**Air-switched magnetic gripper for sheet steel**

**Who needs it**
- A rental firm supplies robot tooling to press shops for loading, unracking and pick and place. Units come back dirty and go out again the same week.

**Goals**
- Grip sheet steel from one side and keep the last state, gripping or released, when the air fails.
- Take one sheet at a time from a stack of 200 x 200 mm blanks 1.5 mm thick.
- Let go of a 0.5 mm blank of that size (1.5 N).

**Targets**
- Payload 2.3 kg at a safety factor of 5.
- Pull 118 N on steel of 2 mm or more, and 45 N on 0.5 mm.
- Shear 49 N, on dry and on oiled sheet.
- Switch within 0.3 s at 3.9 bar; withstand 10 bar.
- At most 80 mm high, 40 x 35 mm in plan, and 220 g, without fittings.
- Land on flat patches 32 mm square.

**Must fit**
- Three sides: two M4 threads and two 3 mm H7 dowel holes, on the diagonals of a 15.5 x 27 mm rectangle.
- Top: two M5 threads 21 mm apart, two 3 mm H7 dowel holes 19 mm apart at right angles to them, and a central blind G1/8 thread.
- Air: two G1/8 push-in fittings with 6 mm studs and 14 mm sealing faces.
- An optional drop-in magnetic sensor: slot mouth 5.2 mm, undercut 6.5 mm, depth 4.5 mm.

**Environment and service**
- Steel dust, oil mist, up to 80 °C.
- Whatever touches the sheet is replaced by hand, without tools.
- Airways can be cleaned without opening the unit.

**Making**
- 800 a year, by a small precision machining shop.
- It has no casting dies or press tools. One fitter assembles and tests each unit, with no time for individual adjustment.

## Design

**1. What the brief asks of the magnets and the air**

The payload needs 2.3 x 9.81 x 5 = 113 N, so the 118 N pull governs. Keeping the state without air means permanent magnets and a mechanism that rests at both ends. At 3.9 bar the air must always win against the magnets. At 10 bar nothing may burst or bend.

**2. Narrow poles, so that the second sheet stays behind**

- Two broad poles are simpler, but reach too deep. A pole's flux splits two ways in the sheet. From a 5 mm pole, each half needs about 2.5 mm of sheet at equal flux density, so a 1.5 mm sheet overflows into the next.
- A 2.5 mm pole needs only 1.25 mm. I therefore use five steel strips in a 23 x 23 mm footprint: three of 2.5 mm and two outer ones of 1.5 mm, which serve one magnet each instead of two.
- The pole faces total about 220 mm². A mean 1.38 T over them gives B²A/2µ0 = 167 N, my estimate with 0.03 mm of air under the poles.

**3. Slide the magnets along the poles**

- Pulling a magnet pack straight off its poles takes about the full 167 N, plus 20 N of seal friction. At 3.9 bar that needs a 25.4 mm bore. Even in a 35 mm section, the M4 holes could then be drilled only 5.2 mm deep with 1 mm of wall, too little for 6 mm of thread.
- Instead, the strips have tongues that rise into a pocket, and four 15 x 8 x 2 mm magnets slide down between them. Each gap is 3.125 mm, which leaves 0.56 mm of air a side. I estimate 16 N to start lifting and 33 N at most.
- Lowered, the magnets overlap the tongues by 4.5 mm. With about 0.83 T in the gap, an outer tongue would have to carry 0.83 x 4.5 / 1.5 = 2.5 T. Steel saturates near 2 T, so magnet tolerance hardly changes the grip and the fitter sets nothing.
- An 8 mm stroke lifts the magnets 3.5 mm clear of the tongues. There they cling to a steel keeper, with an estimated 13 N at contact, against 0.3 N of weight. Both states last without air.
- The raised magnets oppose each other in air. Plain N42 would lose strength for good at 80 °C, so the grade is N42H.

**4. A cylinder bored into the body**

- Lifting needs at most 33 + 8 = 41 N with running seals. An 18 mm bore with a 5.98 mm rod has 226 mm² of lifting area, which gives 88 N at 3.9 bar.
- If the landed piston seals on its rim, only the 16 mm recess below it is fed. That still gives 67 N against 36 N from rest.
- A 20 mm bore would break into the M4 holes in this 30 mm section. The 18 mm bore leaves 1 mm.
- A spring return would lose one state with the air, so the cylinder is double-acting.
- The piston lands on the cylinder floor with the magnets 0.3 mm above the pocket floor. Upward, a polyurethane bumper meets the piston 0.3 mm before the carrier meets the keeper.

**5. Guiding magnets that want to stick sideways**

- A bronze bush guides the rod, and a split acetal ring guides the piston.
- The brass carrier runs in the housing's pocket with 0.15 mm a side. This stops it turning and keeps the magnets off the tongues.
- The rod's ground diameter enters a 2 mm deep pilot bore at each end, so the threads only clamp.
- Carrier, rod and screws are brass or stainless, so that they do not short the magnets.

**6. Ports, sensor and mounts in a 30 mm square**

- Two 14 mm sealing flats just fit the 37.5 mm high body at a pitch of 23.5 mm. A boss 5 mm proud gives the threads their depth. Its flat is 14.2 mm wide, and the ports sit in the middle of it, 4.7 mm off the body's centre. At 5 mm, the boss's blended edge would trim each sealing face by 0.2 mm.
- Each port has a screw-in restrictor with a 0.5 mm orifice in its floor. It softens the landing and comes out through the port for cleaning.
- A ring magnet on the piston is the target for the sensor. The sensor's lead leaves through a groove in the cap.
- M2.5 screws hold both ends. Below the broken edge, the head of an M3 would leave 0.3 mm of outer wall; M2.5 leaves 0.8 mm.
- With 10 bar inside and 118 N hanging, each cap screw carries (254 + 118) / 4 = 93 N, or 27 MPa.

**7. A pad that grips without stealing the pull**

- Bare steel poles slip. A TPU pad of 70 Shore A stands 0.2 mm proud of them; the sheet squeezes it and then lies on the poles.
- Its walls take about 240 mm² x 0.2/7 x 5.5 MPa = 38 N, say 40 N, which leaves 127 N of pull.
- Dry shear is 0.8 x 40 + 0.2 x 127 = 57 N.
- Two lips snap into slots in the nose, so the pad changes by hand.

**8. Making 800 a year**

- Body, cap and lower housing: 6061-T6, milled from bar and anodised. The cylinder bore is anodised with the body.
- Pole strips and keeper: mild steel S235, laser-cut and nickel-plated. The strips need no press tool, and their slots have 0.2 mm of play for sheet tolerance.
- Carrier: milled brass. Piston: turned 6061-T6. Rod: turned and ground 316.
- Pad: injection moulded in a simple two-plate mould made outside; its soft lips strip off the core.
- Gasket: cut from nitrile sponge. Pole pin: cut from brass wire.
- Bought: magnets, target ring, seals, guide ring, bush, bumper, restrictors, dowels and screws.

**9. Assembly and service**

1. Bond the strips into the nose up to their shoulders and push the brass pin through all five. Once cured, grind the pole faces together and oil them. Fit dowels and gasket.
2. Bond the magnets into the carrier, like poles facing, and screw in the rod.
3. Fit guide ring, seal and target ring to the piston; fit O-ring and bumper to the cap.
4. Screw the restrictors into the body. Grease and fit the rod seal, then press in the bush above it.
5. Bond in the keeper, feed the rod up through it, and screw on the lower housing.
6. Screw the piston on from above with a pin driver, while a 2 mm key holds the rod.
7. Screw on the cap, leak-test at 10 bar, test the pull, and snap on the pad.

Two hoses run to a 5/3 valve on the arm with a vented centre. The gripper itself has no electrics.

**10. Check against the brief**

| Target | Verdict |
|---|---|
| Pull 118 N; payload 2.3 kg at factor 5 | To be tested; estimate 127 N, and 120 N at 80 °C |
| 45 N on 0.5 mm | To be tested; estimate 95 - 40 = 55 N |
| Shear 49 N | Dry: to be tested, 57 N. Oiled: missed, about 35 N |
| One 1.5 mm blank at a time | To be tested; the second feels about 1.4 N and weighs 4.6 N |
| Release a 1.5 N blank | To be tested; estimate under 1 N |
| State kept without air | To be tested; held magnetically at both ends |
| 0.3 s at 3.9 bar | To be tested; estimate under 0.07 s |
| 10 bar | To be leak-tested on each unit |
| Height and plan | Met: 71 mm, 35 x 30 mm |
| Mass 220 g | Met: about 180 g |
| 32 mm patch | Met: pad 29 mm square |
| Mounts, sensor slot | Met: sides 15.5 x 27 mm; top M5 21 mm and dowels 19 mm apart, G1/8 blind; slot 5.2, 6.5 and 4.5 mm |
| Fittings with 14 mm faces | Across the boss: met, 14.2 mm. Along it: open, 37.5 - 23.5 = 14.0 mm leaves nothing for tolerance or a broken edge; the pitch must shrink slightly |
| Dust, oil, 80 °C | To be tested |
| Sheet contacts replaced by hand | Pad: met. Steel poles: missed, they are bonded in. Question to the buyer: may a workshop change worn poles together with the lower housing? |
| Airways cleaned without opening the unit | Met: the 4.2 mm restrictor heads come out through the 8.8 mm port bores |
| 800 a year, no casting dies or press tools, no adjustment | Dies and press tools: met, none used. Adjustment: not shown; a pad 0.05 mm too tall takes 9 N more, all that 127 N has to spare, so tolerances for pad and pole height must be worked out. 800 a year: hours per unit are still to be added up |

Weak spots. The first two are still to be put to the buyer, and the last needs a change:
- Air under the poles costs grip quickly. At 0.1 mm, from paint or scale, about 115 - 40 = 75 N remains. At 80 °C, where the 167 N fall to 160 N, it is about 70 N. Such sheet must be rated at 70 / (5 x 9.81) = 1.4 kg a gripper, or less if it is thinner than 1.5 mm, and a pull test on it must bear this out. Will the buyer take that rating? If not, the poles must pull harder.
- Stacks thinner than 1.5 mm are not parted reliably. At 1 mm the second blank feels about 5.6 N and weighs 3.1 N. They need fanning magnets at the stack and a double-blank check before the robot swings away. Do the press shops have both?
- The ports take only short-stud fittings.
- Oiled sheet should be lifted flat, or carried by more grippers. To reach 49 N, poles and pad must press 49 / 35 = 1.4 times as hard; longer poles and magnets have to be worked out within the 32 mm patch, and will part stacks less surely. The model below has none of this yet; this change, the smaller port pitch, the tolerances for pad and pole height, and the buyer's answers hold up its release.

design.py (build123d, millimetres) builds the pieces and their assembly, and ends with product, the parts list, where each made piece names the folder of its shop programs. Its other words: bodies: what moves as one, the first standing still; joins: how the copies of a body hold; joints: a tree, each at 0 in the pose drawn; flexible: thin and springy; stops: copies that meet at the end of a range; order: each copy with the way it comes from, and how far; show: about six seconds of the product at work; stands: false if it is held, hung or bolted down; mounted: what a wall, door or bench holds; part_of: the larger machine; yearly: how many are made in a year; spec: the ratings, loads, sizes and flows of such a product; drives: what moves each axis; tools: tool points with their payload.

FILE: design.py
import math

from build123d import *


# Outside
WIDTH = 30
HALF = WIDTH / 2
PAD_H = 7
HOUSING_H = 15.5
BODY_H = 37.5
CAP_H = 11
BODY_Z = PAD_H + HOUSING_H
CAP_Z = BODY_Z + BODY_H
CORNER = 1
CAP_CORNER = 1.3
BOSS = 5  # the port boss stands this far proud
LAND = 2  # and the land behind the sensor slot this far
SLOPE = 20  # of their flanks
BLEND = 0.5  # of the body's upright edges

# Threads, as (major diameter, pitch, tap drill)
M2_5 = (2.5, 0.45, 2.05)
M4 = (4, 0.7, 3.3)
M5 = (5, 0.8, 4.2)
G1_8 = (9.73, 0.907, 8.8)  # ISO 228
POINT = 118  # of a twist drill
MOUTH = 0.25  # chamfer at the mouth of a hole
SMALL_MOUTH = 0.1
EDGE = 0.3  # broken edges and lead-ins
GLUE = 0.1  # a bond line
CUT_PLAY = 0.3  # beside a laser-cut edge

# Mounting pattern on three sides: M4 and 3 H7 for ISO 2338 dowels
SIDE_X = 7.75
SIDE_Z = 13.5
SIDE_THREADS = [(-SIDE_X, SIDE_Z), (SIDE_X, -SIDE_Z)]
SIDE_DOWELS = [(SIDE_X, SIDE_Z), (-SIDE_X, -SIDE_Z)]
SIDE_NORMALS = [(0, -1, 0), (1, 0, 0), (0, 1, 0)]
MOUNT_DOWEL = 3
SIDE_THREAD_DEPTH = 6  # 1.5 d
SIDE_DRILL_DEPTH = 7.1  # leaves 1 of wall to the bore
SIDE_DOWEL_DEPTH = 4  # stays clear of the next side's thread

# Mounting pattern on top: M5, 3 H7 and a blind G1/8
TOP_THREADS = [(0, -10.5), (0, 10.5)]
TOP_DOWELS = [(-9.5, 0), (9.5, 0)]
TOP_THREAD_DEPTH = 7.5
TOP_DRILL_DEPTH = 8.9
TOP_DOWEL_DEPTH = 6

# Air ports, G1/8 to ISO 228, each with a flat 14 across for the sealing ring of a push-in fitting with a 6 mm stud
PORT_Y = -4.7  # the middle of the boss's flat, which is 14.2 wide between its blend and the sensor slot
PORT_PITCH = 23.5
PORT_Z = [(BODY_H - PORT_PITCH) / 2, (BODY_H + PORT_PITCH) / 2]  # off, on
PORT_THREAD_DEPTH = 8  # the stud and 2 more
PORT_DEPTH = 9.4  # leaves 1.6 of wall to the bore
PORT_FLOOR = PORT_DEPTH - HALF - BOSS
# An M2.5 restrictor in each port's floor throttles the air both ways, and screws out for cleaning.
# A switch takes under 70 ms, and the piston lands at under 0.5 m/s
ORIFICE = 0.5
RESTRICTOR_HEAD = (4.2, 1.2)
RESTRICTOR_L = 2
RESTRICTOR_Y = -4.6
RESTRICTORS = [(PORT_Z[0], RESTRICTOR_Y), (PORT_Z[1] + 2, RESTRICTOR_Y)]  # the upper one opens beside the raised target ring
FEED_DEPTH = 5.3  # tapped through, into the bore or the riser
RISER = 3  # from the lower restrictor up into the bore
RISER_AT = (-5.6, RESTRICTOR_Y)
RISER_END = PORT_Z[0] - 1.5

# T-slot for a standard drop-in cylinder sensor (slot type 8)
SLOT_Y = 5
SLOT_MOUTH = 5.2
SLOT_W = 6.5
SLOT_H = 3  # of the undercut
SLOT_DEPTH = 4.5
SLOT_FLOOR = -HALF - LAND + SLOT_DEPTH
SLOT_END = 5  # centre of its round lower end

# Corner screws and dowels
SCREW_AT = 11.8
SCREWS = [(i * SCREW_AT, j * SCREW_AT) for i, j in ((-1, -1), (1, -1), (1, 1), (-1, 1))]
SCREW_L = 12
SCREW_HEAD = 4.5
SCREW_GRIP = 8
SCREW_HOLE = 2.8
SCREW_SINK = 4.8
SCREW_THREAD_DEPTH = 5
SCREW_DRILL_DEPTH = 6
DOWEL = 2
DOWEL_L = 8
DOWEL_OUT = 3
DOWEL_DEPTH = 4
DOWEL_SEAT_DEPTH = 4.8
DOWEL_Y = 12.5
DOWELS = [(0, -DOWEL_Y), (0, DOWEL_Y)]
DOWEL_HOLE = 2.02  # a slip fit, blind at both ends

# Poles: five steel strips, whose feet stand in the nose and whose tongues rise into the pocket; heights from the pad's sole
FOOTPRINT = 23
INNER_T = 2.5
OUTER_T = 1.5  # it carries one magnet's flux, the inner ones two
POLE_GAP = (FOOTPRINT - 3 * INNER_T - 2 * OUTER_T) / 4
PITCH = INNER_T + POLE_GAP
INNER_POLES = [-PITCH, 0, PITCH]
OUTER_POLES = [side * (FOOTPRINT - OUTER_T) / 2 for side in (-1, 1)]
OUTER_STRIP_L = 18.5
INNER_TONGUE = 17.6
OUTER_TONGUE = 14.4
POLE_Z = 0.2  # the sheet squeezes the pad this far, and then lies on the poles
STRIP_SHOULDER = 4  # seats on the roof of its slot
STRIP_TOP = 8.7
STRIP_LEAD = 0.4
STRIP_PLAY = 0.2  # takes sheet that is 8% over
PIN = 1.5  # one cross pin locks the five bonded strips
PIN_L = 25.6
PIN_Z = 2.45
PIN_HOLE = 1.6
STRIP_HOLE = 2

# Lower housing
NOSE_X = 26
NOSE_Z = 1
NOSE_NOTCH = 9.3
NOSE_NOTCH_R = 2.1
POCKET = (23.8, 18.2)
POCKET_R = 3.1
POCKET_FLOOR = STRIP_SHOULDER - GLUE
COVER_SLOT_Z = STRIP_SHOULDER
COVER_SLOT_W = PAD_H - COVER_SLOT_Z
COVER_SLOT_DEPTH = 1.3
VENT = 1
GASKET_T = 1.2
GASKET_SEAT = 0.8  # squeezes the foam by a third
GASKET_REACH = 14.1
GASKET_PLAY = 0.2
SCREW_LAND = 1.9
GASKET_SEAT_R = 2.1

# Magnet pack: four N42H blocks, like poles facing each other, which slide down between the tongues and touch nothing
# Raised, they stand in air and oppose each other; grade H keeps its strength there up to 80 C.
# Grip with 0.03 of air under the poles: 167 N on sheet of 1.5 or more, 160 N on 1 and 95 N on 0.5; with 0.1 of air 115 N.
# The tongues run saturated, so that 2% of magnet strength changes the grip by 1%, and nothing needs setting.
# The magnets leave along the tongues, so lifting them takes only 16 N at the start and 33 N at most, on any sheet.
STROKE = 8
MAGNET_T = 2
MAGNET_L = 15
MAGNET_H = 8
MAGNET_X = [(k - 1.5) * PITCH for k in range(4)]
MAGNET_LOW = 4.2  # their lower edge, switched on
SOCKET = (MAGNET_T + GLUE, 16.3, 3)  # width, length over its round ends, depth
SOCKET_MOUTH = 0.2
GUIDE_PLAY = 0.3
CARRIER = [size - GUIDE_PLAY for size in POCKET]  # its flanks keep the pack from turning
CARRIER_R = 3
CARRIER_T = 3.8
CARRIER_BOSS = 8
TAP_ROOM = 5  # under the thread, between the inner sockets
KEEPER = [size - 2 * CUT_PLAY for size in POCKET]  # the raised magnets cling to it with 13 N
KEEPER_T = 2
KEEPER_DEPTH = 0.6
KEEPER_HOLE = 9.6  # clears the carrier's boss wherever the keeper lies in its recess
BOSS_ROOM = 8.6  # for the carrier's boss, in the body

# Rod: its ground diameter enters a pilot bore in carrier and piston, and centres both
ROD = 5.98  # 6 f7
ROD_LEAD = 0.6
PILOT = (6, 2)
STUD = 7
STUD_Z = SOCKET[2] + 0.3  # its tip, in the carrier
STUD_CHAMFER = 0.5
RELIEF = (3, 1.3)
KEY = (2, 2)  # hexagon socket in the upper stud: across flats, depth
KEY_HOLE = (2.1, 3)
CARRIER_H = STUD_Z + STUD + PILOT[1]

# Cylinder; heights from the body's underside
BORE = 18
BORE_LEAD = 0.8
BUSH_LEAD = 0.5
LEAD = 30  # angle of the lead-ins that seals pass
BOSS_ROOM_Z = 7.3
ROD_HOLE = 6.2
GLAND = (9, 2.9)
GLAND_Z = 8.1
BUSH = (6, 10, 4)  # ISO 2795, in an H7 seat
BUSH_Z = GLAND_Z + GLAND[1]
AIR_ROOM = (16, 0.5)  # the piston lands on the rim round it
AIR_ROOM_Z = BUSH_Z + BUSH[2]
BORE_FLOOR = AIR_ROOM_Z + AIR_ROOM[1]
PISTON = 17.7
PISTON_H = 10
SEAL_GROOVE = (13, 1, 2.5)  # diameter, start, width
WEAR_GROOVE = (14.9, 4.5, 2.5)  # ISO 10766
WEAR_RING = (17.92, 2.4, 1.5)  # outside, width, gap
TARGET = (16, 12, 2)
HUB = TARGET[1] - 2 * GLUE
DRIVER_HOLES = [(-4, 0), (4, 0)]
DRIVER_HOLE = (2, 3)
SPIGOT = 17.94
SPIGOT_H = 3.5
CAP_GROOVE = (15.6, 0.8, 2)
BUMPER = (10, 3, 8.4)  # diameter, height, diameter at its tip
BUMPER_SEAT = (12, 2.2)  # the raised piston squeezes the bumper by 0.3
# Greased pneumatic lip seals: together about 8 N running, and 20 N from rest
PISTON_SEAL_W = 2.2
ROD_SEAL_H = 2.5
LIP_SQUEEZE = 0.15  # a side
CAP_SEAL = (15.5, 1.5)
MAGNET_UP = MAGNET_LOW + STROKE
CARRIER_UP = MAGNET_UP + MAGNET_H - SOCKET[2]
KEEPER_Z = CARRIER_UP + CARRIER_T
ROD_Z = CARRIER_UP + STUD_Z + STUD
PISTON_Z = BODY_Z + BORE_FLOOR + STROKE
ROD_L = PISTON_Z + PILOT[1] - ROD_Z  # between shoulders

# Friction pad, 70 Shore A. Its rim seats on the housing, so its wall is the spring: it bears 40 N of the grip,
# which leaves 127 N of pull, and gives 57 N of shear at a friction of 0.8 on the pad and 0.2 on the poles.
PAD_W = 29
PAD_R = 0.8
DRAFT = 0.5
SOLE = 0.6
PAD_PLAY = 0.15  # a side
WINDOW_PLAY = 0.6
PAD_CORE = (2.5, 5)  # diameter, depth; keeps the corners as thin as the walls
LIP = (20, 1.2, 0.3)  # length from corner to corner, reach into the slot, height of its tip under a 27 degree ramp

# Ratings. Lifting takes 41 N with the seals, which is 1.8 bar: 47% of what the working pressure gives.
WORK_BAR = 3.9
MOST_BAR = 10
LIFT_AREA = math.pi / 4 * (BORE**2 - ROD**2)
HOLD = 118
SHEAR = 49
SWITCH_TIME = 0.3

UP = (Align.CENTER, Align.CENTER, Align.MIN)
DOWN = (Align.CENTER, Align.CENTER, Align.MAX)


def point(d):
    """Length of a twist drill's point."""
    return d / 2 / math.tan(math.radians(POINT / 2))


def hole(d, depth, thread=None, flat=False, mouth=MOUTH):
    """A blind hole down from z = 0; thread is (major diameter, depth)."""
    r = (thread[0] if thread else d) / 2
    top = [(r + mouth, 0), (r, -mouth)] if mouth else [(r, 0)]
    step = [(r, -thread[1]), (d / 2, -thread[1])] if thread else []
    with BuildPart(mode=Mode.PRIVATE) as cutter:
        with BuildSketch(Plane.XZ):
            Polygon((0, 0), (0, -depth - (0 if flat else point(d))), (d / 2, -depth), *step[::-1], *top[::-1], align=None)
        revolve(axis=Axis.Z)
    return cutter.part


def tapped(size, thread_depth, drill_depth, **how):
    return hole(size[2], drill_depth, (size[0], thread_depth), **how)


def square(corner):
    """The tool's section with chamfered corners, clockwise from the front left."""
    a, b = HALF, HALF - corner
    return [(-b, -a), (-a, -b), (-a, b), (-b, a), (b, a), (a, b), (a, -b), (b, -a)]


def body_outline():
    """The square with port boss and sensor land on its left side, as (x, y, radius) corners."""
    front, left_front, left_rear, *rest = [(*corner, BLEND) for corner in square(CORNER)]
    rise, step = math.tan(math.radians(SLOPE)), SLOT_Y - SLOT_MOUTH / 2
    left = [(-HALF - BOSS, left_front[1] + BOSS * rise, BLEND), (-HALF - BOSS, step, 0), (-HALF - LAND, step, 0), (-HALF - LAND, left_rear[1] - LAND * rise, BLEND)]
    return [front, (*left_front[:2], 0), *left, (*left_rear[:2], 0), *rest]  # the flanks start in a crease


def cross(reach, arm, inner_r, outer_r):
    """A cross as (x, y, radius) corners, anticlockwise; reach and arm are (x, y)."""
    quarter = [(reach[0], arm[1], outer_r), (*arm, inner_r), (arm[0], reach[1], outer_r)]
    return [(i * x, j * y, r) for i, j in ((1, 1), (-1, 1), (-1, -1), (1, -1)) for x, y, r in quarter[:: i * j]]


def gasket_outline(play=0):
    """Between the four lands that the screws clamp."""
    reach, arm = GASKET_REACH - play, SCREW_AT - SCREW_LAND - play
    return cross((reach, reach), (arm, arm), SCREW_LAND + play, GASKET_SEAT_R - play)


def nose_outline(play=0):
    """Its corners are notched to let the screws pass."""
    return cross((NOSE_X / 2 + play, FOOTPRINT / 2 + play), (NOSE_NOTCH + play, NOSE_NOTCH + play), NOSE_NOTCH_R - play, 0)


def strip_outline(length, tongue, stock=0):
    """Foot and tongue as (y, z) corners, with lead-ins at both ends; stock lies on the pole face."""
    half = [(length / 2 - STRIP_LEAD - stock, POLE_Z - stock), (length / 2, POLE_Z + STRIP_LEAD), (length / 2, STRIP_SHOULDER),
            (tongue / 2, STRIP_SHOULDER), (tongue / 2, STRIP_TOP - STRIP_LEAD), (tongue / 2 - STRIP_LEAD, STRIP_TOP)]
    return half + [(-y, z) for y, z in half[::-1]]


def rounded(corners):
    with BuildSketch(mode=Mode.PRIVATE) as outline:
        Polygon(*[c[:2] for c in corners], align=None)
        for x, y, r in corners:
            if r:
                fillet(outline.vertices().sort_by_distance((x, y, 0))[0], r)
    return outline.sketch


def side_plane(normal):
    return Plane(Vector(normal) * HALF + Vector(0, 0, BODY_H / 2), x_dir=(-normal[1], normal[0], 0), z_dir=normal)


def make_body():
    port_face = Plane((-HALF - BOSS, 0, 0), x_dir=(0, 0, 1), z_dir=(-1, 0, 0))
    slot_floor = port_face.offset(-HALF - BOSS - SLOT_FLOOR)
    top, underside = Plane.XY.offset(BODY_H), Plane.XY.rotated((180, 0, 0))
    screw_hole = tapped(M2_5, SCREW_THREAD_DEPTH, SCREW_DRILL_DEPTH, mouth=SMALL_MOUTH)
    side_thread = tapped(M4, SIDE_THREAD_DEPTH, SIDE_DRILL_DEPTH, mouth=SMALL_MOUTH)
    side_dowel = hole(MOUNT_DOWEL, SIDE_DOWEL_DEPTH)
    port = tapped(G1_8, PORT_THREAD_DEPTH, PORT_DEPTH, flat=True)
    riser, dowel_hole = hole(RISER, BODY_H - RISER_END, mouth=0), hole(DOWEL_HOLE, DOWEL_DEPTH)
    outline, slope = rounded(body_outline()[::-1]), math.tan(math.radians(LEAD))
    with BuildPart() as body:
        with BuildSketch():
            add(outline)
        extrude(amount=BODY_H)
        # From below: room for the carrier's boss, rod hole, gland of the rod seal, seat of the bush, air room, cylinder bore
        with BuildSketch(Plane.XZ):
            Polygon((0, 0), (BOSS_ROOM / 2, 0), (BOSS_ROOM / 2, BOSS_ROOM_Z), (ROD_HOLE / 2, BOSS_ROOM_Z), (ROD_HOLE / 2, GLAND_Z),
                    (GLAND[0] / 2, GLAND_Z), (GLAND[0] / 2, BUSH_Z), (BUSH[1] / 2, BUSH_Z), (BUSH[1] / 2, AIR_ROOM_Z - BUSH_LEAD),
                    (BUSH[1] / 2 + BUSH_LEAD * slope, AIR_ROOM_Z), (AIR_ROOM[0] / 2, AIR_ROOM_Z), (AIR_ROOM[0] / 2, BORE_FLOOR),
                    (BORE / 2, BORE_FLOOR), (BORE / 2, BODY_H - BORE_LEAD), (BORE / 2 + BORE_LEAD * slope, BODY_H), (0, BODY_H), align=None)
        revolve(axis=Axis.Z, mode=Mode.SUBTRACT)
        # Recess for the keeper
        with BuildSketch():
            RectangleRounded(*POCKET, POCKET_R)
        extrude(amount=KEEPER_DEPTH, mode=Mode.SUBTRACT)
        chamfer(body.faces().sort_by(Axis.Z)[0].inner_wires()[0].edges(), EDGE)
        # Sensor slot, open at the top
        for width, depth in ((SLOT_MOUTH, WIDTH), (SLOT_W, SLOT_H)):
            with BuildSketch(slot_floor):
                with Locations((SLOT_END + BODY_H / 2, SLOT_Y)):
                    SlotCenterToCenter(BODY_H, width)
            extrude(amount=depth, mode=Mode.SUBTRACT)
        # Ports, and the ways from their floors into the bore
        with Locations(port_face), Locations(*[(z, PORT_Y) for z in PORT_Z]):
            add(port, mode=Mode.SUBTRACT)
        with Locations(port_face.offset(-PORT_DEPTH)), Locations(*RESTRICTORS):
            Cylinder(M2_5[0] / 2, FEED_DEPTH, align=DOWN, mode=Mode.SUBTRACT)
        with Locations(top), Locations(RISER_AT):
            add(riser, mode=Mode.SUBTRACT)
        # Mounting patterns
        with Locations(*[side_plane(normal) for normal in SIDE_NORMALS]):
            with Locations(*SIDE_THREADS):
                add(side_thread, mode=Mode.SUBTRACT)
            with Locations(*SIDE_DOWELS):
                add(side_dowel, mode=Mode.SUBTRACT)
        # Corner screws from both ends, dowels below
        with Locations(top, underside), Locations(*SCREWS):
            add(screw_hole, mode=Mode.SUBTRACT)
        with Locations(underside), Locations(*DOWELS):
            add(dowel_hole, mode=Mode.SUBTRACT)
    return body.part


def make_top_cap():
    groove_d, groove_z, groove_w = CAP_GROOVE
    centre = tapped(G1_8, PORT_THREAD_DEPTH, PORT_DEPTH, flat=True)
    thread, dowel_hole = tapped(M5, TOP_THREAD_DEPTH, TOP_DRILL_DEPTH), hole(MOUNT_DOWEL, TOP_DOWEL_DEPTH)
    with BuildPart() as cap:
        with BuildSketch():
            Polygon(*square(CAP_CORNER)[::-1], align=None)
        extrude(amount=CAP_H)
        chamfer(cap.edges().group_by(Axis.Z)[-1], EDGE)
        # Spigot with its O-ring groove and the bumper's seat
        Cylinder(SPIGOT / 2, SPIGOT_H, align=DOWN)
        chamfer(cap.edges().group_by(Axis.Z)[0], EDGE)
        with BuildSketch(Plane.XY.offset(-groove_z)):
            Circle(SPIGOT / 2)
            Circle(groove_d / 2, mode=Mode.SUBTRACT)
        extrude(amount=-groove_w, mode=Mode.SUBTRACT)
        with Locations((0, 0, -SPIGOT_H)):
            Cylinder(BUMPER_SEAT[0] / 2, BUMPER_SEAT[1], align=UP, mode=Mode.SUBTRACT)
        # Groove for the sensor's lead
        with Locations((SLOT_FLOOR - SLOT_MOUTH / 2, SLOT_Y)):
            Cylinder(SLOT_MOUTH / 2, CAP_H, align=UP, mode=Mode.SUBTRACT)
        with Locations((0, 0, CAP_H)):
            add(centre, mode=Mode.SUBTRACT)
            with Locations(*TOP_THREADS):
                add(thread, mode=Mode.SUBTRACT)
            with Locations(*TOP_DOWELS):
                add(dowel_hole, mode=Mode.SUBTRACT)
            with Locations(*SCREWS):
                CounterBoreHole(SCREW_HOLE / 2, SCREW_SINK / 2, CAP_H - SCREW_GRIP)
    return cap.part


def make_lower_housing():
    nose, gasket_seat = rounded(nose_outline()), rounded(gasket_outline())
    dowel_hole = hole(DOWEL_HOLE, DOWEL_SEAT_DEPTH)
    with BuildPart() as housing:
        # The nose, with a lead-in for the pad and notches for the screws
        with Locations((0, 0, NOSE_Z)):
            Box(NOSE_X, FOOTPRINT, PAD_H - NOSE_Z, align=UP)
        chamfer(housing.edges().group_by(Axis.Z)[0], EDGE)
        with BuildSketch():
            add(nose)
        extrude(amount=PAD_H, mode=Mode.INTERSECT)
        with BuildSketch(Plane.XY.offset(PAD_H)):
            Polygon(*square(CORNER)[::-1], align=None)
        extrude(amount=HOUSING_H)
        chamfer(housing.faces().filter_by(Axis.Z).sort_by(Axis.Z)[1].outer_wire().edges(), EDGE)
        # The gasket's seat, and the pocket in which the pack slides
        with BuildSketch(Plane.XY.offset(BODY_Z)):
            add(gasket_seat)
        extrude(amount=-GASKET_SEAT, mode=Mode.SUBTRACT)
        with BuildSketch(Plane.XY.offset(POCKET_FLOOR)):
            RectangleRounded(*POCKET, POCKET_R)
        extrude(amount=BODY_Z, mode=Mode.SUBTRACT)
        chamfer(housing.faces().filter_by(Axis.Z).group_by(Axis.Z)[-2][0].inner_wires()[0].edges(), EDGE)
        # Slots for the pole strips, each with a lead-in, and their cross pin
        for places, thickness in ((INNER_POLES, INNER_T), (OUTER_POLES, OUTER_T)):
            width = thickness + STRIP_PLAY
            with BuildSketch(Plane.XZ), Locations(*[(x, NOSE_Z) for x in places]):
                Rectangle(width, STRIP_SHOULDER - NOSE_Z, align=UP[1:])
                Trapezoid(width + 2 * EDGE, EDGE, 45, align=UP[1:])
            extrude(amount=HALF, both=True, mode=Mode.SUBTRACT)
        with Locations((0, 0, PIN_Z)):
            Cylinder(PIN_HOLE / 2, WIDTH, rotation=(0, 90, 0), mode=Mode.SUBTRACT)
        # Two slots for the cover's lips; the pocket vents into the rear one
        with Locations((0, -FOOTPRINT / 2, COVER_SLOT_Z), (0, FOOTPRINT / 2, COVER_SLOT_Z)):
            Box(WIDTH, 2 * COVER_SLOT_DEPTH, COVER_SLOT_W, align=UP, mode=Mode.SUBTRACT)
        with Locations((PITCH / 2, 0, COVER_SLOT_Z + COVER_SLOT_W / 2)):
            Cylinder(VENT / 2, HALF, rotation=(-90, 0, 0), align=UP, mode=Mode.SUBTRACT)
        with Locations(Plane.XY.offset(PAD_H).reverse()), Locations(*SCREWS):
            CounterBoreHole(SCREW_HOLE / 2, SCREW_SINK / 2, HOUSING_H - SCREW_GRIP)
        with Locations((0, 0, BODY_Z - GASKET_SEAT)), Locations(*DOWELS):
            add(dowel_hole, mode=Mode.SUBTRACT)
    return housing.part


def pole_strip(thickness, length, tongue):
    with BuildPart() as strip:
        with BuildSketch(Plane.YZ):
            Polygon(*strip_outline(length, tongue), align=None)
            with Locations((0, PIN_Z)):
                Circle(STRIP_HOLE / 2, mode=Mode.SUBTRACT)
        extrude(amount=thickness / 2, both=True)
    return strip.part


def make_inner_pole_strip():
    return pole_strip(INNER_T, FOOTPRINT, INNER_TONGUE)


def make_outer_pole_strip():
    return pole_strip(OUTER_T, OUTER_STRIP_L, OUTER_TONGUE)


def make_pole_pin():
    with BuildPart() as pin:
        Cylinder(PIN / 2, PIN_L)
        chamfer(pin.edges().filter_by(GeomType.CIRCLE), EDGE)
    return pin.part


def make_carrier():
    width, length, depth = SOCKET
    pilot = hole(*PILOT, flat=True)
    with BuildPart() as carrier:
        with BuildSketch():
            RectangleRounded(*CARRIER, CARRIER_R)
        extrude(amount=CARRIER_T)
        chamfer(carrier.edges().group_by(Axis.Z)[0], EDGE)
        # Each magnet stands on the floor of its own socket
        with BuildSketch(), Locations(*[(x, 0) for x in MAGNET_X]):
            SlotOverall(length, width, rotation=90)
        extrude(amount=depth, mode=Mode.SUBTRACT)
        chamfer([edge for mouth in carrier.faces().sort_by(Axis.Z)[0].inner_wires() for edge in mouth.edges()], SOCKET_MOUTH)
        # Boss with the rod's pilot bore and thread
        with Locations((0, 0, CARRIER_T)):
            Cylinder(CARRIER_BOSS / 2, CARRIER_H - CARRIER_T, align=UP)
        chamfer(carrier.edges().group_by(Axis.Z)[-1], EDGE)
        Cylinder(TAP_ROOM / 2, depth, align=UP, mode=Mode.SUBTRACT)
        Hole(M4[0] / 2)
        with Locations((0, 0, CARRIER_H)):
            add(pilot, mode=Mode.SUBTRACT)
    return carrier.part


def make_keeper():
    with BuildPart() as keeper:
        with BuildSketch():
            RectangleRounded(*KEEPER, POCKET_R)
            Circle(KEEPER_HOLE / 2, mode=Mode.SUBTRACT)
        extrude(amount=KEEPER_T)
    return keeper.part


def make_gasket():
    outline = rounded(gasket_outline(GASKET_PLAY))
    with BuildPart() as gasket:
        with BuildSketch():
            add(outline)
            RectangleRounded(POCKET[0] + 2 * GASKET_PLAY, POCKET[1] + 2 * GASKET_PLAY, POCKET_R + GASKET_PLAY, mode=Mode.SUBTRACT)
            with Locations(*[(x, math.copysign(GASKET_REACH, y)) for x, y in DOWELS]):
                SlotCenterToCenter(2 * (GASKET_REACH - DOWEL_Y), DOWEL + 2 * GASKET_PLAY, rotation=90, mode=Mode.SUBTRACT)
        extrude(amount=GASKET_T)
    return gasket.part


def make_rod():
    """At each end an M4 stud, its relief, and a lead-in; a key in the upper stud turns it or holds it."""
    r, shoulder = M4[0] / 2, ROD / 2 - ROD_LEAD * math.tan(math.radians(LEAD))
    end = [(ROD / 2, -ROD_LEAD), (shoulder, 0), (RELIEF[0] / 2, 0), (RELIEF[0] / 2, RELIEF[1]), (r, RELIEF[1]), (r, STUD - STUD_CHAMFER), (r - STUD_CHAMFER, STUD), (0, STUD)]
    key_hole = hole(*KEY_HOLE, mouth=0)
    with BuildPart() as rod:
        with BuildSketch(Plane.XZ):
            Polygon(*[(x, -z) for x, z in end[::-1]], *[(x, ROD_L + z) for x, z in end], align=None)
        revolve(axis=Axis.Z)
        with Locations((0, 0, ROD_L + STUD)):
            add(key_hole, mode=Mode.SUBTRACT)
        with BuildSketch(Plane.XY.offset(ROD_L + STUD)):
            RegularPolygon(KEY[0] / 2, 6, major_radius=False)
        extrude(amount=-KEY[1], mode=Mode.SUBTRACT)
    return rod.part


def make_piston():
    pilot, driver_hole = hole(*PILOT, flat=True), hole(*DRIVER_HOLE, mouth=0)
    with BuildPart() as piston:
        Cylinder(PISTON / 2, PISTON_H - TARGET[2], align=UP)
        Cylinder(HUB / 2, PISTON_H, align=UP)
        rims = piston.edges().filter_by(GeomType.CIRCLE)
        chamfer(rims.group_by(SortBy.RADIUS)[-1] + rims.group_by(Axis.Z)[-1], EDGE)
        for d, z, width in (SEAL_GROOVE, WEAR_GROOVE):
            with BuildSketch(Plane.XY.offset(z)):
                Circle(PISTON / 2)
                Circle(d / 2, mode=Mode.SUBTRACT)
            extrude(amount=width, mode=Mode.SUBTRACT)
        # The rod's pilot bore and thread; threadlocker seals it
        add(pilot, rotation=(180, 0, 0), mode=Mode.SUBTRACT)
        Hole(M4[0] / 2)
        with Locations((0, 0, PISTON_H)), Locations(*DRIVER_HOLES):
            add(driver_hole, mode=Mode.SUBTRACT)
    return piston.part


def make_friction_pad():
    lip_l, lip_reach, lip_tip = LIP
    lean = (PAD_H - SOLE) * math.tan(math.radians(DRAFT))
    floor, mouth = rounded(nose_outline(PAD_PLAY)), rounded(nose_outline(PAD_PLAY + lean))
    tip, wall = FOOTPRINT / 2 - lip_reach, FOOTPRINT / 2 + PAD_PLAY + lean
    with BuildPart() as pad:
        with BuildSketch(Plane.XY.offset(PAD_H)):
            RectangleRounded(PAD_W, PAD_W, PAD_R)
        extrude(amount=-PAD_H, taper=DRAFT)
        fillet(pad.edges().group_by(Axis.Z)[0], EDGE)
        # Its corners fill the nose's notches, and tie the ends of the lips
        for outline, z in ((floor, SOLE), (mouth, PAD_H)):
            with BuildSketch(Plane.XY.offset(z)):
                add(outline)
        loft(ruled=True, mode=Mode.SUBTRACT)
        with BuildSketch(Plane.XY.offset(PAD_H)), Locations(*SCREWS):
            Circle(PAD_CORE[0] / 2)
        extrude(amount=-PAD_CORE[1], taper=2 * DRAFT, mode=Mode.SUBTRACT)
        # Windows through which the poles reach the sheet
        for places, thickness, length in ((INNER_POLES, INNER_T, FOOTPRINT), (OUTER_POLES, OUTER_T, OUTER_STRIP_L)):
            with Locations(*[(x, 0) for x in places]):
                Box(thickness + WINDOW_PLAY, length + 2 * PAD_PLAY, SOLE, align=UP, mode=Mode.SUBTRACT)
        # Two lips, each with a ramp above and a square catch below
        with BuildSketch(Plane.YZ):
            Polygon((tip, COVER_SLOT_Z), (wall, COVER_SLOT_Z), (wall, PAD_H), (tip, COVER_SLOT_Z + lip_tip), align=None)
            mirror(about=Plane.YZ)
        extrude(amount=lip_l / 2, both=True)
    return pad.part


# Bought parts

def make_magnet():
    with BuildPart() as magnet:
        Box(MAGNET_T, MAGNET_L, MAGNET_H, align=UP)
        chamfer(magnet.edges(), 0.2)
    return magnet.part


def make_target_ring():
    with BuildPart() as ring:
        Cylinder(TARGET[0] / 2, TARGET[2], align=UP)
        Hole(TARGET[1] / 2)
    return ring.part


def make_wear_ring():
    outside, width, gap = WEAR_RING
    with BuildPart() as ring:
        Cylinder(outside / 2, width, align=UP)
        Hole(WEAR_GROOVE[0] / 2)
        Box(outside, gap, width, align=(Align.MIN, Align.CENTER, Align.MIN), mode=Mode.SUBTRACT)
    return ring.part


def make_rod_bush():
    bore, outside, length = BUSH
    with BuildPart() as bush:
        Cylinder(outside / 2, length, align=UP)
        Hole(bore / 2)
        chamfer(bush.edges().filter_by(GeomType.CIRCLE), 0.2)
    return bush.part


def make_bumper():
    with BuildPart() as bumper:
        Cone(BUMPER[2] / 2, BUMPER[0] / 2, BUMPER[1], align=DOWN)
    return bumper.part


def make_piston_seal():
    """A Z section: a lip on the bore and one in the groove, joined by a web that springs. Drawn free."""
    inner, outer, w = SEAL_GROOVE[0] / 2 - LIP_SQUEEZE, BORE / 2 + LIP_SQUEEZE, PISTON_SEAL_W / 2
    middle = (inner + outer) / 2
    half = [(outer - 0.9, -w), (outer - 0.5, -w), (outer, -0.2), (outer, 0.2), (outer - 0.5, w), (middle + 0.2, w)]
    with BuildPart() as seal:
        with BuildSketch(Plane.XZ):
            Polygon(*half, (middle - 0.5, -0.4), *[(2 * middle - r, -z) for r, z in half], (middle + 0.5, 0.4), align=None)
        revolve(axis=Axis.Z)
    return seal.part


def make_rod_seal():
    """A U-cup, heel down, its lips toward the pressure. Drawn free."""
    inner, outer, h = BUSH[0] / 2, GLAND[0] / 2, ROD_SEAL_H
    middle = (inner + outer) / 2
    half = [(outer - 0.1, 0), (outer - 0.1, h / 2), (outer + LIP_SQUEEZE, h - 0.3), (outer - 0.1, h), (outer - 0.3, h), (middle + 0.1, h / 2)]
    with BuildPart() as seal:
        with BuildSketch(Plane.XZ):
            Polygon(*half, *[(2 * middle - r, z) for r, z in half[::-1]], align=None)
        revolve(axis=Axis.Z)
    return seal.part


def make_cap_seal():
    bore, cord = CAP_SEAL
    with BuildPart() as ring:
        Torus((bore + cord) / 2, cord / 2)
    return ring.part


def make_restrictor():
    head_d, head_h = RESTRICTOR_HEAD
    with BuildPart() as restrictor:
        Cylinder(head_d / 2, head_h, align=UP)
        Cylinder(M2_5[0] / 2, RESTRICTOR_L, align=DOWN)
        chamfer(restrictor.edges().group_by(Axis.Z)[0], 0.3)
        Hole(ORIFICE / 2)
        with BuildSketch(Plane.XY.offset(head_h)):
            RegularPolygon(0.75, 6, major_radius=False)  # 1.5 mm key
        extrude(amount=-1.5, mode=Mode.SUBTRACT)
    return restrictor.part


def make_dowel():
    with BuildPart() as dowel:
        Cylinder(DOWEL / 2, DOWEL_L, align=UP)
        chamfer(dowel.edges().filter_by(GeomType.CIRCLE), 0.2)
    return dowel.part


def make_screw():
    d = M2_5[0]
    with BuildPart() as screw:
        Cylinder(SCREW_HEAD / 2, d, align=UP)
        Cylinder(d / 2, SCREW_L, align=DOWN)
        chamfer(screw.edges().group_by(Axis.Z)[0], 0.3)
        chamfer(screw.edges().group_by(Axis.Z)[-1], 0.2)
        with BuildSketch(Plane.XY.offset(d)):
            RegularPolygon(1, 6, major_radius=False)  # 2 mm key
        extrude(amount=-1.4, mode=Mode.SUBTRACT)
    return screw.part


if __name__ == "__main__":
    inner_strip, outer_strip, magnet = make_inner_pole_strip(), make_outer_pole_strip(), make_magnet()
    restrictor, dowel, screw = make_restrictor(), make_dowel(), make_screw()
    assembly = Compound(children=[
        Location((0, 0, BODY_Z)) * make_body(),  # Body-1
        Location((0, 0, CAP_Z)) * make_top_cap(),  # Top cap-1
        Location((0, 0, 0)) * make_lower_housing(),  # Lower housing-1
        Location((0, 0, 0)) * make_friction_pad(),  # Friction pad-1
        *[Location((x, 0, 0)) * inner_strip for x in INNER_POLES],  # Inner pole strip
        *[Location((x, 0, 0)) * outer_strip for x in OUTER_POLES],  # Outer pole strip
        Location((0, 0, PIN_Z), (0, 90, 0)) * make_pole_pin(),  # Pole pin-1
        Location((0, 0, BODY_Z - GASKET_SEAT)) * make_gasket(),  # Gasket-1
        *[Location((x, y, BODY_Z + DOWEL_OUT - DOWEL_L)) * dowel for x, y in DOWELS],  # Dowel
        Location((0, 0, KEEPER_Z)) * make_keeper(),  # Keeper-1
        Location((0, 0, BODY_Z + GLAND_Z)) * make_rod_seal(),  # Rod seal-1
        Location((0, 0, BODY_Z + BUSH_Z)) * make_rod_bush(),  # Rod bush-1
        *[Location((PORT_FLOOR, y, BODY_Z + z), (0, -90, 0)) * restrictor for z, y in RESTRICTORS],  # Restrictor
        Location((0, 0, CAP_Z - CAP_GROOVE[1] - CAP_GROOVE[2] / 2)) * make_cap_seal(),  # Cap seal-1
        Location((0, 0, CAP_Z - SPIGOT_H + BUMPER_SEAT[1])) * make_bumper(),  # Bumper-1
        *[Location((x, y, BODY_Z - SCREW_GRIP), (180, 0, 0)) * screw for x, y in SCREWS],  # Screw
        *[Location((x, y, CAP_Z + SCREW_GRIP)) * screw for x, y in SCREWS],  # Screw
        *[Location((x, 0, MAGNET_UP), (0, 0, 180 * k)) * magnet for k, x in enumerate(MAGNET_X)],  # Magnet
        Location((0, 0, CARRIER_UP)) * make_carrier(),  # Carrier-1
        Location((0, 0, ROD_Z)) * make_rod(),  # Rod-1
        Location((0, 0, PISTON_Z)) * make_piston(),  # Piston-1
        Location((0, 0, PISTON_Z + SEAL_GROOVE[1] + SEAL_GROOVE[2] / 2)) * make_piston_seal(),  # Piston seal-1
        Location((0, 0, PISTON_Z + WEAR_GROOVE[1] + (WEAR_GROOVE[2] - WEAR_RING[1]) / 2)) * make_wear_ring(),  # Wear ring-1
        Location((0, 0, PISTON_Z + PISTON_H - TARGET[2])) * make_target_ring(),  # Target ring-1
    ])


def copies(name, count):
    return [f"{name}-{k + 1}" for k in range(count)]


def thread_of(size, male, start, end):
    return {"male": male, "d": size[0], "pitch": size[1], "from": [0, 0, start], "to": [0, 0, end]}


STRIPS = copies("Inner pole strip", 3) + copies("Outer pole strip", 2)
MAGNETS, SCREW_COPIES = copies("Magnet", 4), copies("Screw", 8)
ABOVE, BELOW, RIGHT, LEFT = [0, 0, 1], [0, 0, -1], [1, 0, 0], [-1, 0, 0]

product = {
    "name": "Pneumatic magnetic sheet gripper",
    "yearly": 800,
    "pieces": {
        "Body": {"folder": "body", "material": "aluminium 6061-T6", "finish": "#e6be88 anodised aluminium"},
        "Top cap": {"folder": "top_cap", "material": "aluminium 6061-T6", "finish": "#1f2123 anodised aluminium"},
        "Lower housing": {"folder": "lower_housing", "material": "aluminium 6061-T6", "finish": "#1f2123 anodised aluminium"},
        "Friction pad": {"folder": "friction_pad", "material": "TPU", "finish": "#fde428 plastic"},
        "Inner pole strip": {"folder": "inner_pole_strip", "material": "mild steel S235", "finish": "nickel"},
        "Outer pole strip": {"folder": "outer_pole_strip", "material": "mild steel S235", "finish": "nickel"},
        "Keeper": {"folder": "keeper", "material": "mild steel S235", "finish": "nickel"},
        # All else near the pack is non-magnetic
        "Pole pin": {"folder": "pole_pin", "material": "brass C260", "finish": "brass"},
        "Carrier": {"folder": "carrier", "material": "brass C360", "finish": "brass", "threads": [thread_of(M4, False, SOCKET[2], CARRIER_H - PILOT[1])]},
        "Rod": {"folder": "rod", "material": "stainless steel 316", "finish": "stainless steel",
                "threads": [thread_of(M4, True, -RELIEF[1], -STUD), thread_of(M4, True, ROD_L + RELIEF[1], ROD_L + STUD)]},
        "Piston": {"folder": "piston", "material": "aluminium 6061-T6", "finish": "aluminium", "threads": [thread_of(M4, False, PILOT[1], PISTON_H)]},
        "Gasket": {"folder": "gasket", "material": "foam", "finish": "black rubber"},  # closed-cell nitrile sponge against steel dust
        "Magnet": {"bought": "block magnet 15 x 8 x 2, neodymium N42H, magnetised through its thickness, north face marked", "material": "neodymium magnet", "finish": "nickel", "grams": 1.8},
        "Target ring": {"bought": "ring magnet 16 x 12 x 2, magnetised along, neodymium", "material": "neodymium magnet", "finish": "nickel", "grams": 1.3},
        "Wear ring": {"bought": "split piston guide ring 18 x 14.9 x 2.5, acetal", "material": "acetal (POM)", "finish": "white plastic", "grams": 0.26, "flexible": True},
        "Rod bush": {"bought": "sintered bronze bush 6 x 10 x 4", "material": "sintered bronze SINT-A50, oil-soaked", "finish": "bronze", "grams": 1.3},
        "Restrictor": {"bought": "screw-in air restrictor M2.5, orifice 0.5 mm", "material": "brass", "finish": "brass", "grams": 0.2, "threads": [thread_of(M2_5, True, 0, -RESTRICTOR_L)]},
        "Bumper": {"bought": "FOOT 10x3", "material": "polyurethane rubber", "finish": "black rubber"},
        "Piston seal": {"bought": "pneumatic piston seal 18 x 13 x 2.2, double-acting Z profile, NBR", "material": "rubber NBR", "finish": "black rubber", "grams": 0.25},
        "Rod seal": {"bought": "pneumatic rod seal 6 x 9 x 2.5, NBR u-cup", "material": "rubber NBR", "finish": "black rubber", "grams": 0.08},
        "Cap seal": {"bought": "ORING 15.5x1.5", "material": "rubber NBR"},
        "Dowel": {"bought": "ISO2338 2x8", "material": "stainless steel 304", "finish": "stainless steel"},
        "Screw": {"bought": "ISO4762 M2.5x12", "material": "stainless steel 304", "finish": "stainless steel"},
    },
    "bodies": {
        "housing": ["Body-1"],
        "slide": [*MAGNETS, "Carrier-1", "Rod-1", "Piston-1", "Piston seal-1", "Wear ring-1", "Target ring-1"],
    },
    "joins": [
        # Epoxy. Strips and magnets cure in plastic combs, which hold them upright at their pitch;
        # a steel plate behind the carrier draws each magnet to its socket's floor.
        *[[copy, "Lower housing-1", "glue"] for copy in (*STRIPS, "Pole pin-1", *copies("Dowel", 2))],
        *[[copy, "Carrier-1", "glue"] for copy in MAGNETS],
        ["Keeper-1", "Body-1", "glue"],
        ["Target ring-1", "Piston-1", "glue"],
        *[["Rod-1", copy, "glue"] for copy in ("Carrier-1", "Piston-1")],
        *[[copy, "Body-1", "glue"] for copy in SCREW_COPIES],
        ["Bumper-1", "Top cap-1", "glue"],  # self-adhesive
        ["Rod bush-1", "Body-1", "press"],  # sold oversize (s7), drawn at the seat's size
        ["Wear ring-1", "Piston-1", "snap"],
        ["Friction pad-1", "Lower housing-1", "snap"],
    ],
    # Air in the upper port lowers the magnets between the poles (on); air in the lower port lifts them to the keeper (off).
    "joints": [{"name": "switch", "type": "slide", "on": "housing", "moves": "slide", "at": [0, 0, BODY_Z + BORE_FLOOR], "axis": BELOW, "range": [0, STROKE]}],
    "stops": [
        {"joint": "switch", "at": 0, "between": ["Carrier-1", "Keeper-1"]},
        {"joint": "switch", "at": STROKE, "between": ["Piston-1", "Body-1"]},
    ],
    # Supply: air at 3.9 to 10 bar from the robot's 5/3 valve. The tool is sold without fittings or sensor, and has no electrics.
    # The forces are those of the lifting stroke, before seal friction.
    # There is no brake: with both ports vented, its own attraction keeps the pack at either end
    "drives": [{"joint": "switch", "by": ["Body-1", "Piston-1"], "rated": round(LIFT_AREA * WORK_BAR / 10), "peak": round(LIFT_AREA * MOST_BAR / 10), "speed": 130, "brake": False}],
    "tools": [{"on": "Inner pole strip-2", "at": [0, 0, POLE_Z], "payload_kg": 2.3}],
    "order": [
        {"group": "nose", "steps": [
            {"put": ["Lower housing-1"]},
            {"put": STRIPS, "from": BELOW, "travel": 12},
            {"put": ["Pole pin-1"], "from": RIGHT, "travel": 32},  # once cured, the five pole faces are ground together and oiled
            {"put": copies("Dowel", 2), "from": ABOVE, "travel": 10},
            {"put": ["Gasket-1"], "from": ABOVE, "travel": 10},
        ]},
        {"group": "pack", "steps": [
            {"put": ["Carrier-1"]},
            {"put": MAGNETS, "from": BELOW, "travel": 10},
            {"put": ["Rod-1"], "from": ABOVE, "travel": 12},
        ]},
        {"group": "piston", "steps": [
            {"put": ["Piston-1"]},
            {"put": ["Wear ring-1"], "from": ABOVE, "travel": 10},
            {"put": ["Piston seal-1"], "from": BELOW, "travel": 8},
            {"put": ["Target ring-1"], "from": ABOVE, "travel": 8},
        ]},
        {"group": "cap", "steps": [
            {"put": ["Top cap-1"]},
            {"put": ["Cap seal-1"], "from": BELOW, "travel": 8},
            {"put": ["Bumper-1"], "from": BELOW, "travel": 8},
        ]},
        {"put": ["Body-1"]},
        {"put": copies("Restrictor", 2), "from": LEFT, "travel": 15},
        {"put": ["Rod seal-1"], "from": ABOVE, "travel": 38},  # seals and bore are greased
        {"put": ["Rod bush-1"], "from": ABOVE, "travel": 38},
        {"put": ["Keeper-1"], "from": BELOW, "travel": 8},
        {"put": ["@pack"], "from": BELOW, "travel": 36},
        {"put": ["@nose"], "from": BELOW, "travel": 18},
        {"put": SCREW_COPIES[:4], "from": BELOW, "travel": 32},
        {"put": ["@piston"], "from": ABOVE, "travel": 22},  # a key in the rod holds it against the pin driver
        {"put": ["@cap"], "from": ABOVE, "travel": 10},
        {"put": SCREW_COPIES[4:], "from": ABOVE, "travel": 22},
        {"put": ["Friction pad-1"], "from": BELOW, "travel": 10},
    ],
    "show": [{"move": {"switch": to}, "seconds": seconds} for to in (STROKE, 0, STROKE, 0) for seconds in (SWITCH_TIME, 1.2)],
    "stands": False,
    "mounted": ["Top cap-1"],
    "part_of": "robot arm",
    "spec": {
        "size": [WIDTH + BOSS, WIDTH, CAP_Z + CAP_H],
        "grams": 190,
        "mates": [["Body-1", "G1/8"], ["Body-1", "M4"], ["Top cap-1", "G1/8"], ["Top cap-1", "M5"]],
        # From the upper port to the room over the piston, from the lower port to the room under it
        "flows": [
            {"of": "air", "bar": MOST_BAR, "in": [1 - HALF - BOSS, PORT_Y, BODY_Z + PORT_Z[1]], "out": [(TARGET[0] + BORE) / 4, 0, BODY_Z + RESTRICTORS[1][0]], "bore": ORIFICE},
            {"of": "air", "bar": MOST_BAR, "in": [1 - HALF - BOSS, PORT_Y, BODY_Z + PORT_Z[0]], "out": [(HUB + BORE) / 4, 0, PISTON_Z - STROKE / 2], "bore": ORIFICE},
        ],
        "loads": [
            {"on": "Inner pole strip-2", "newtons": HOLD, "way": BELOW},
            {"on": "Inner pole strip-2", "newtons": SHEAR, "way": RIGHT},
            {"joint": "switch", "newtons": round(math.pi / 4 * BORE**2 * MOST_BAR / 10)},
            {"in": "Body-1", "bar": MOST_BAR},
        ],
    },
}
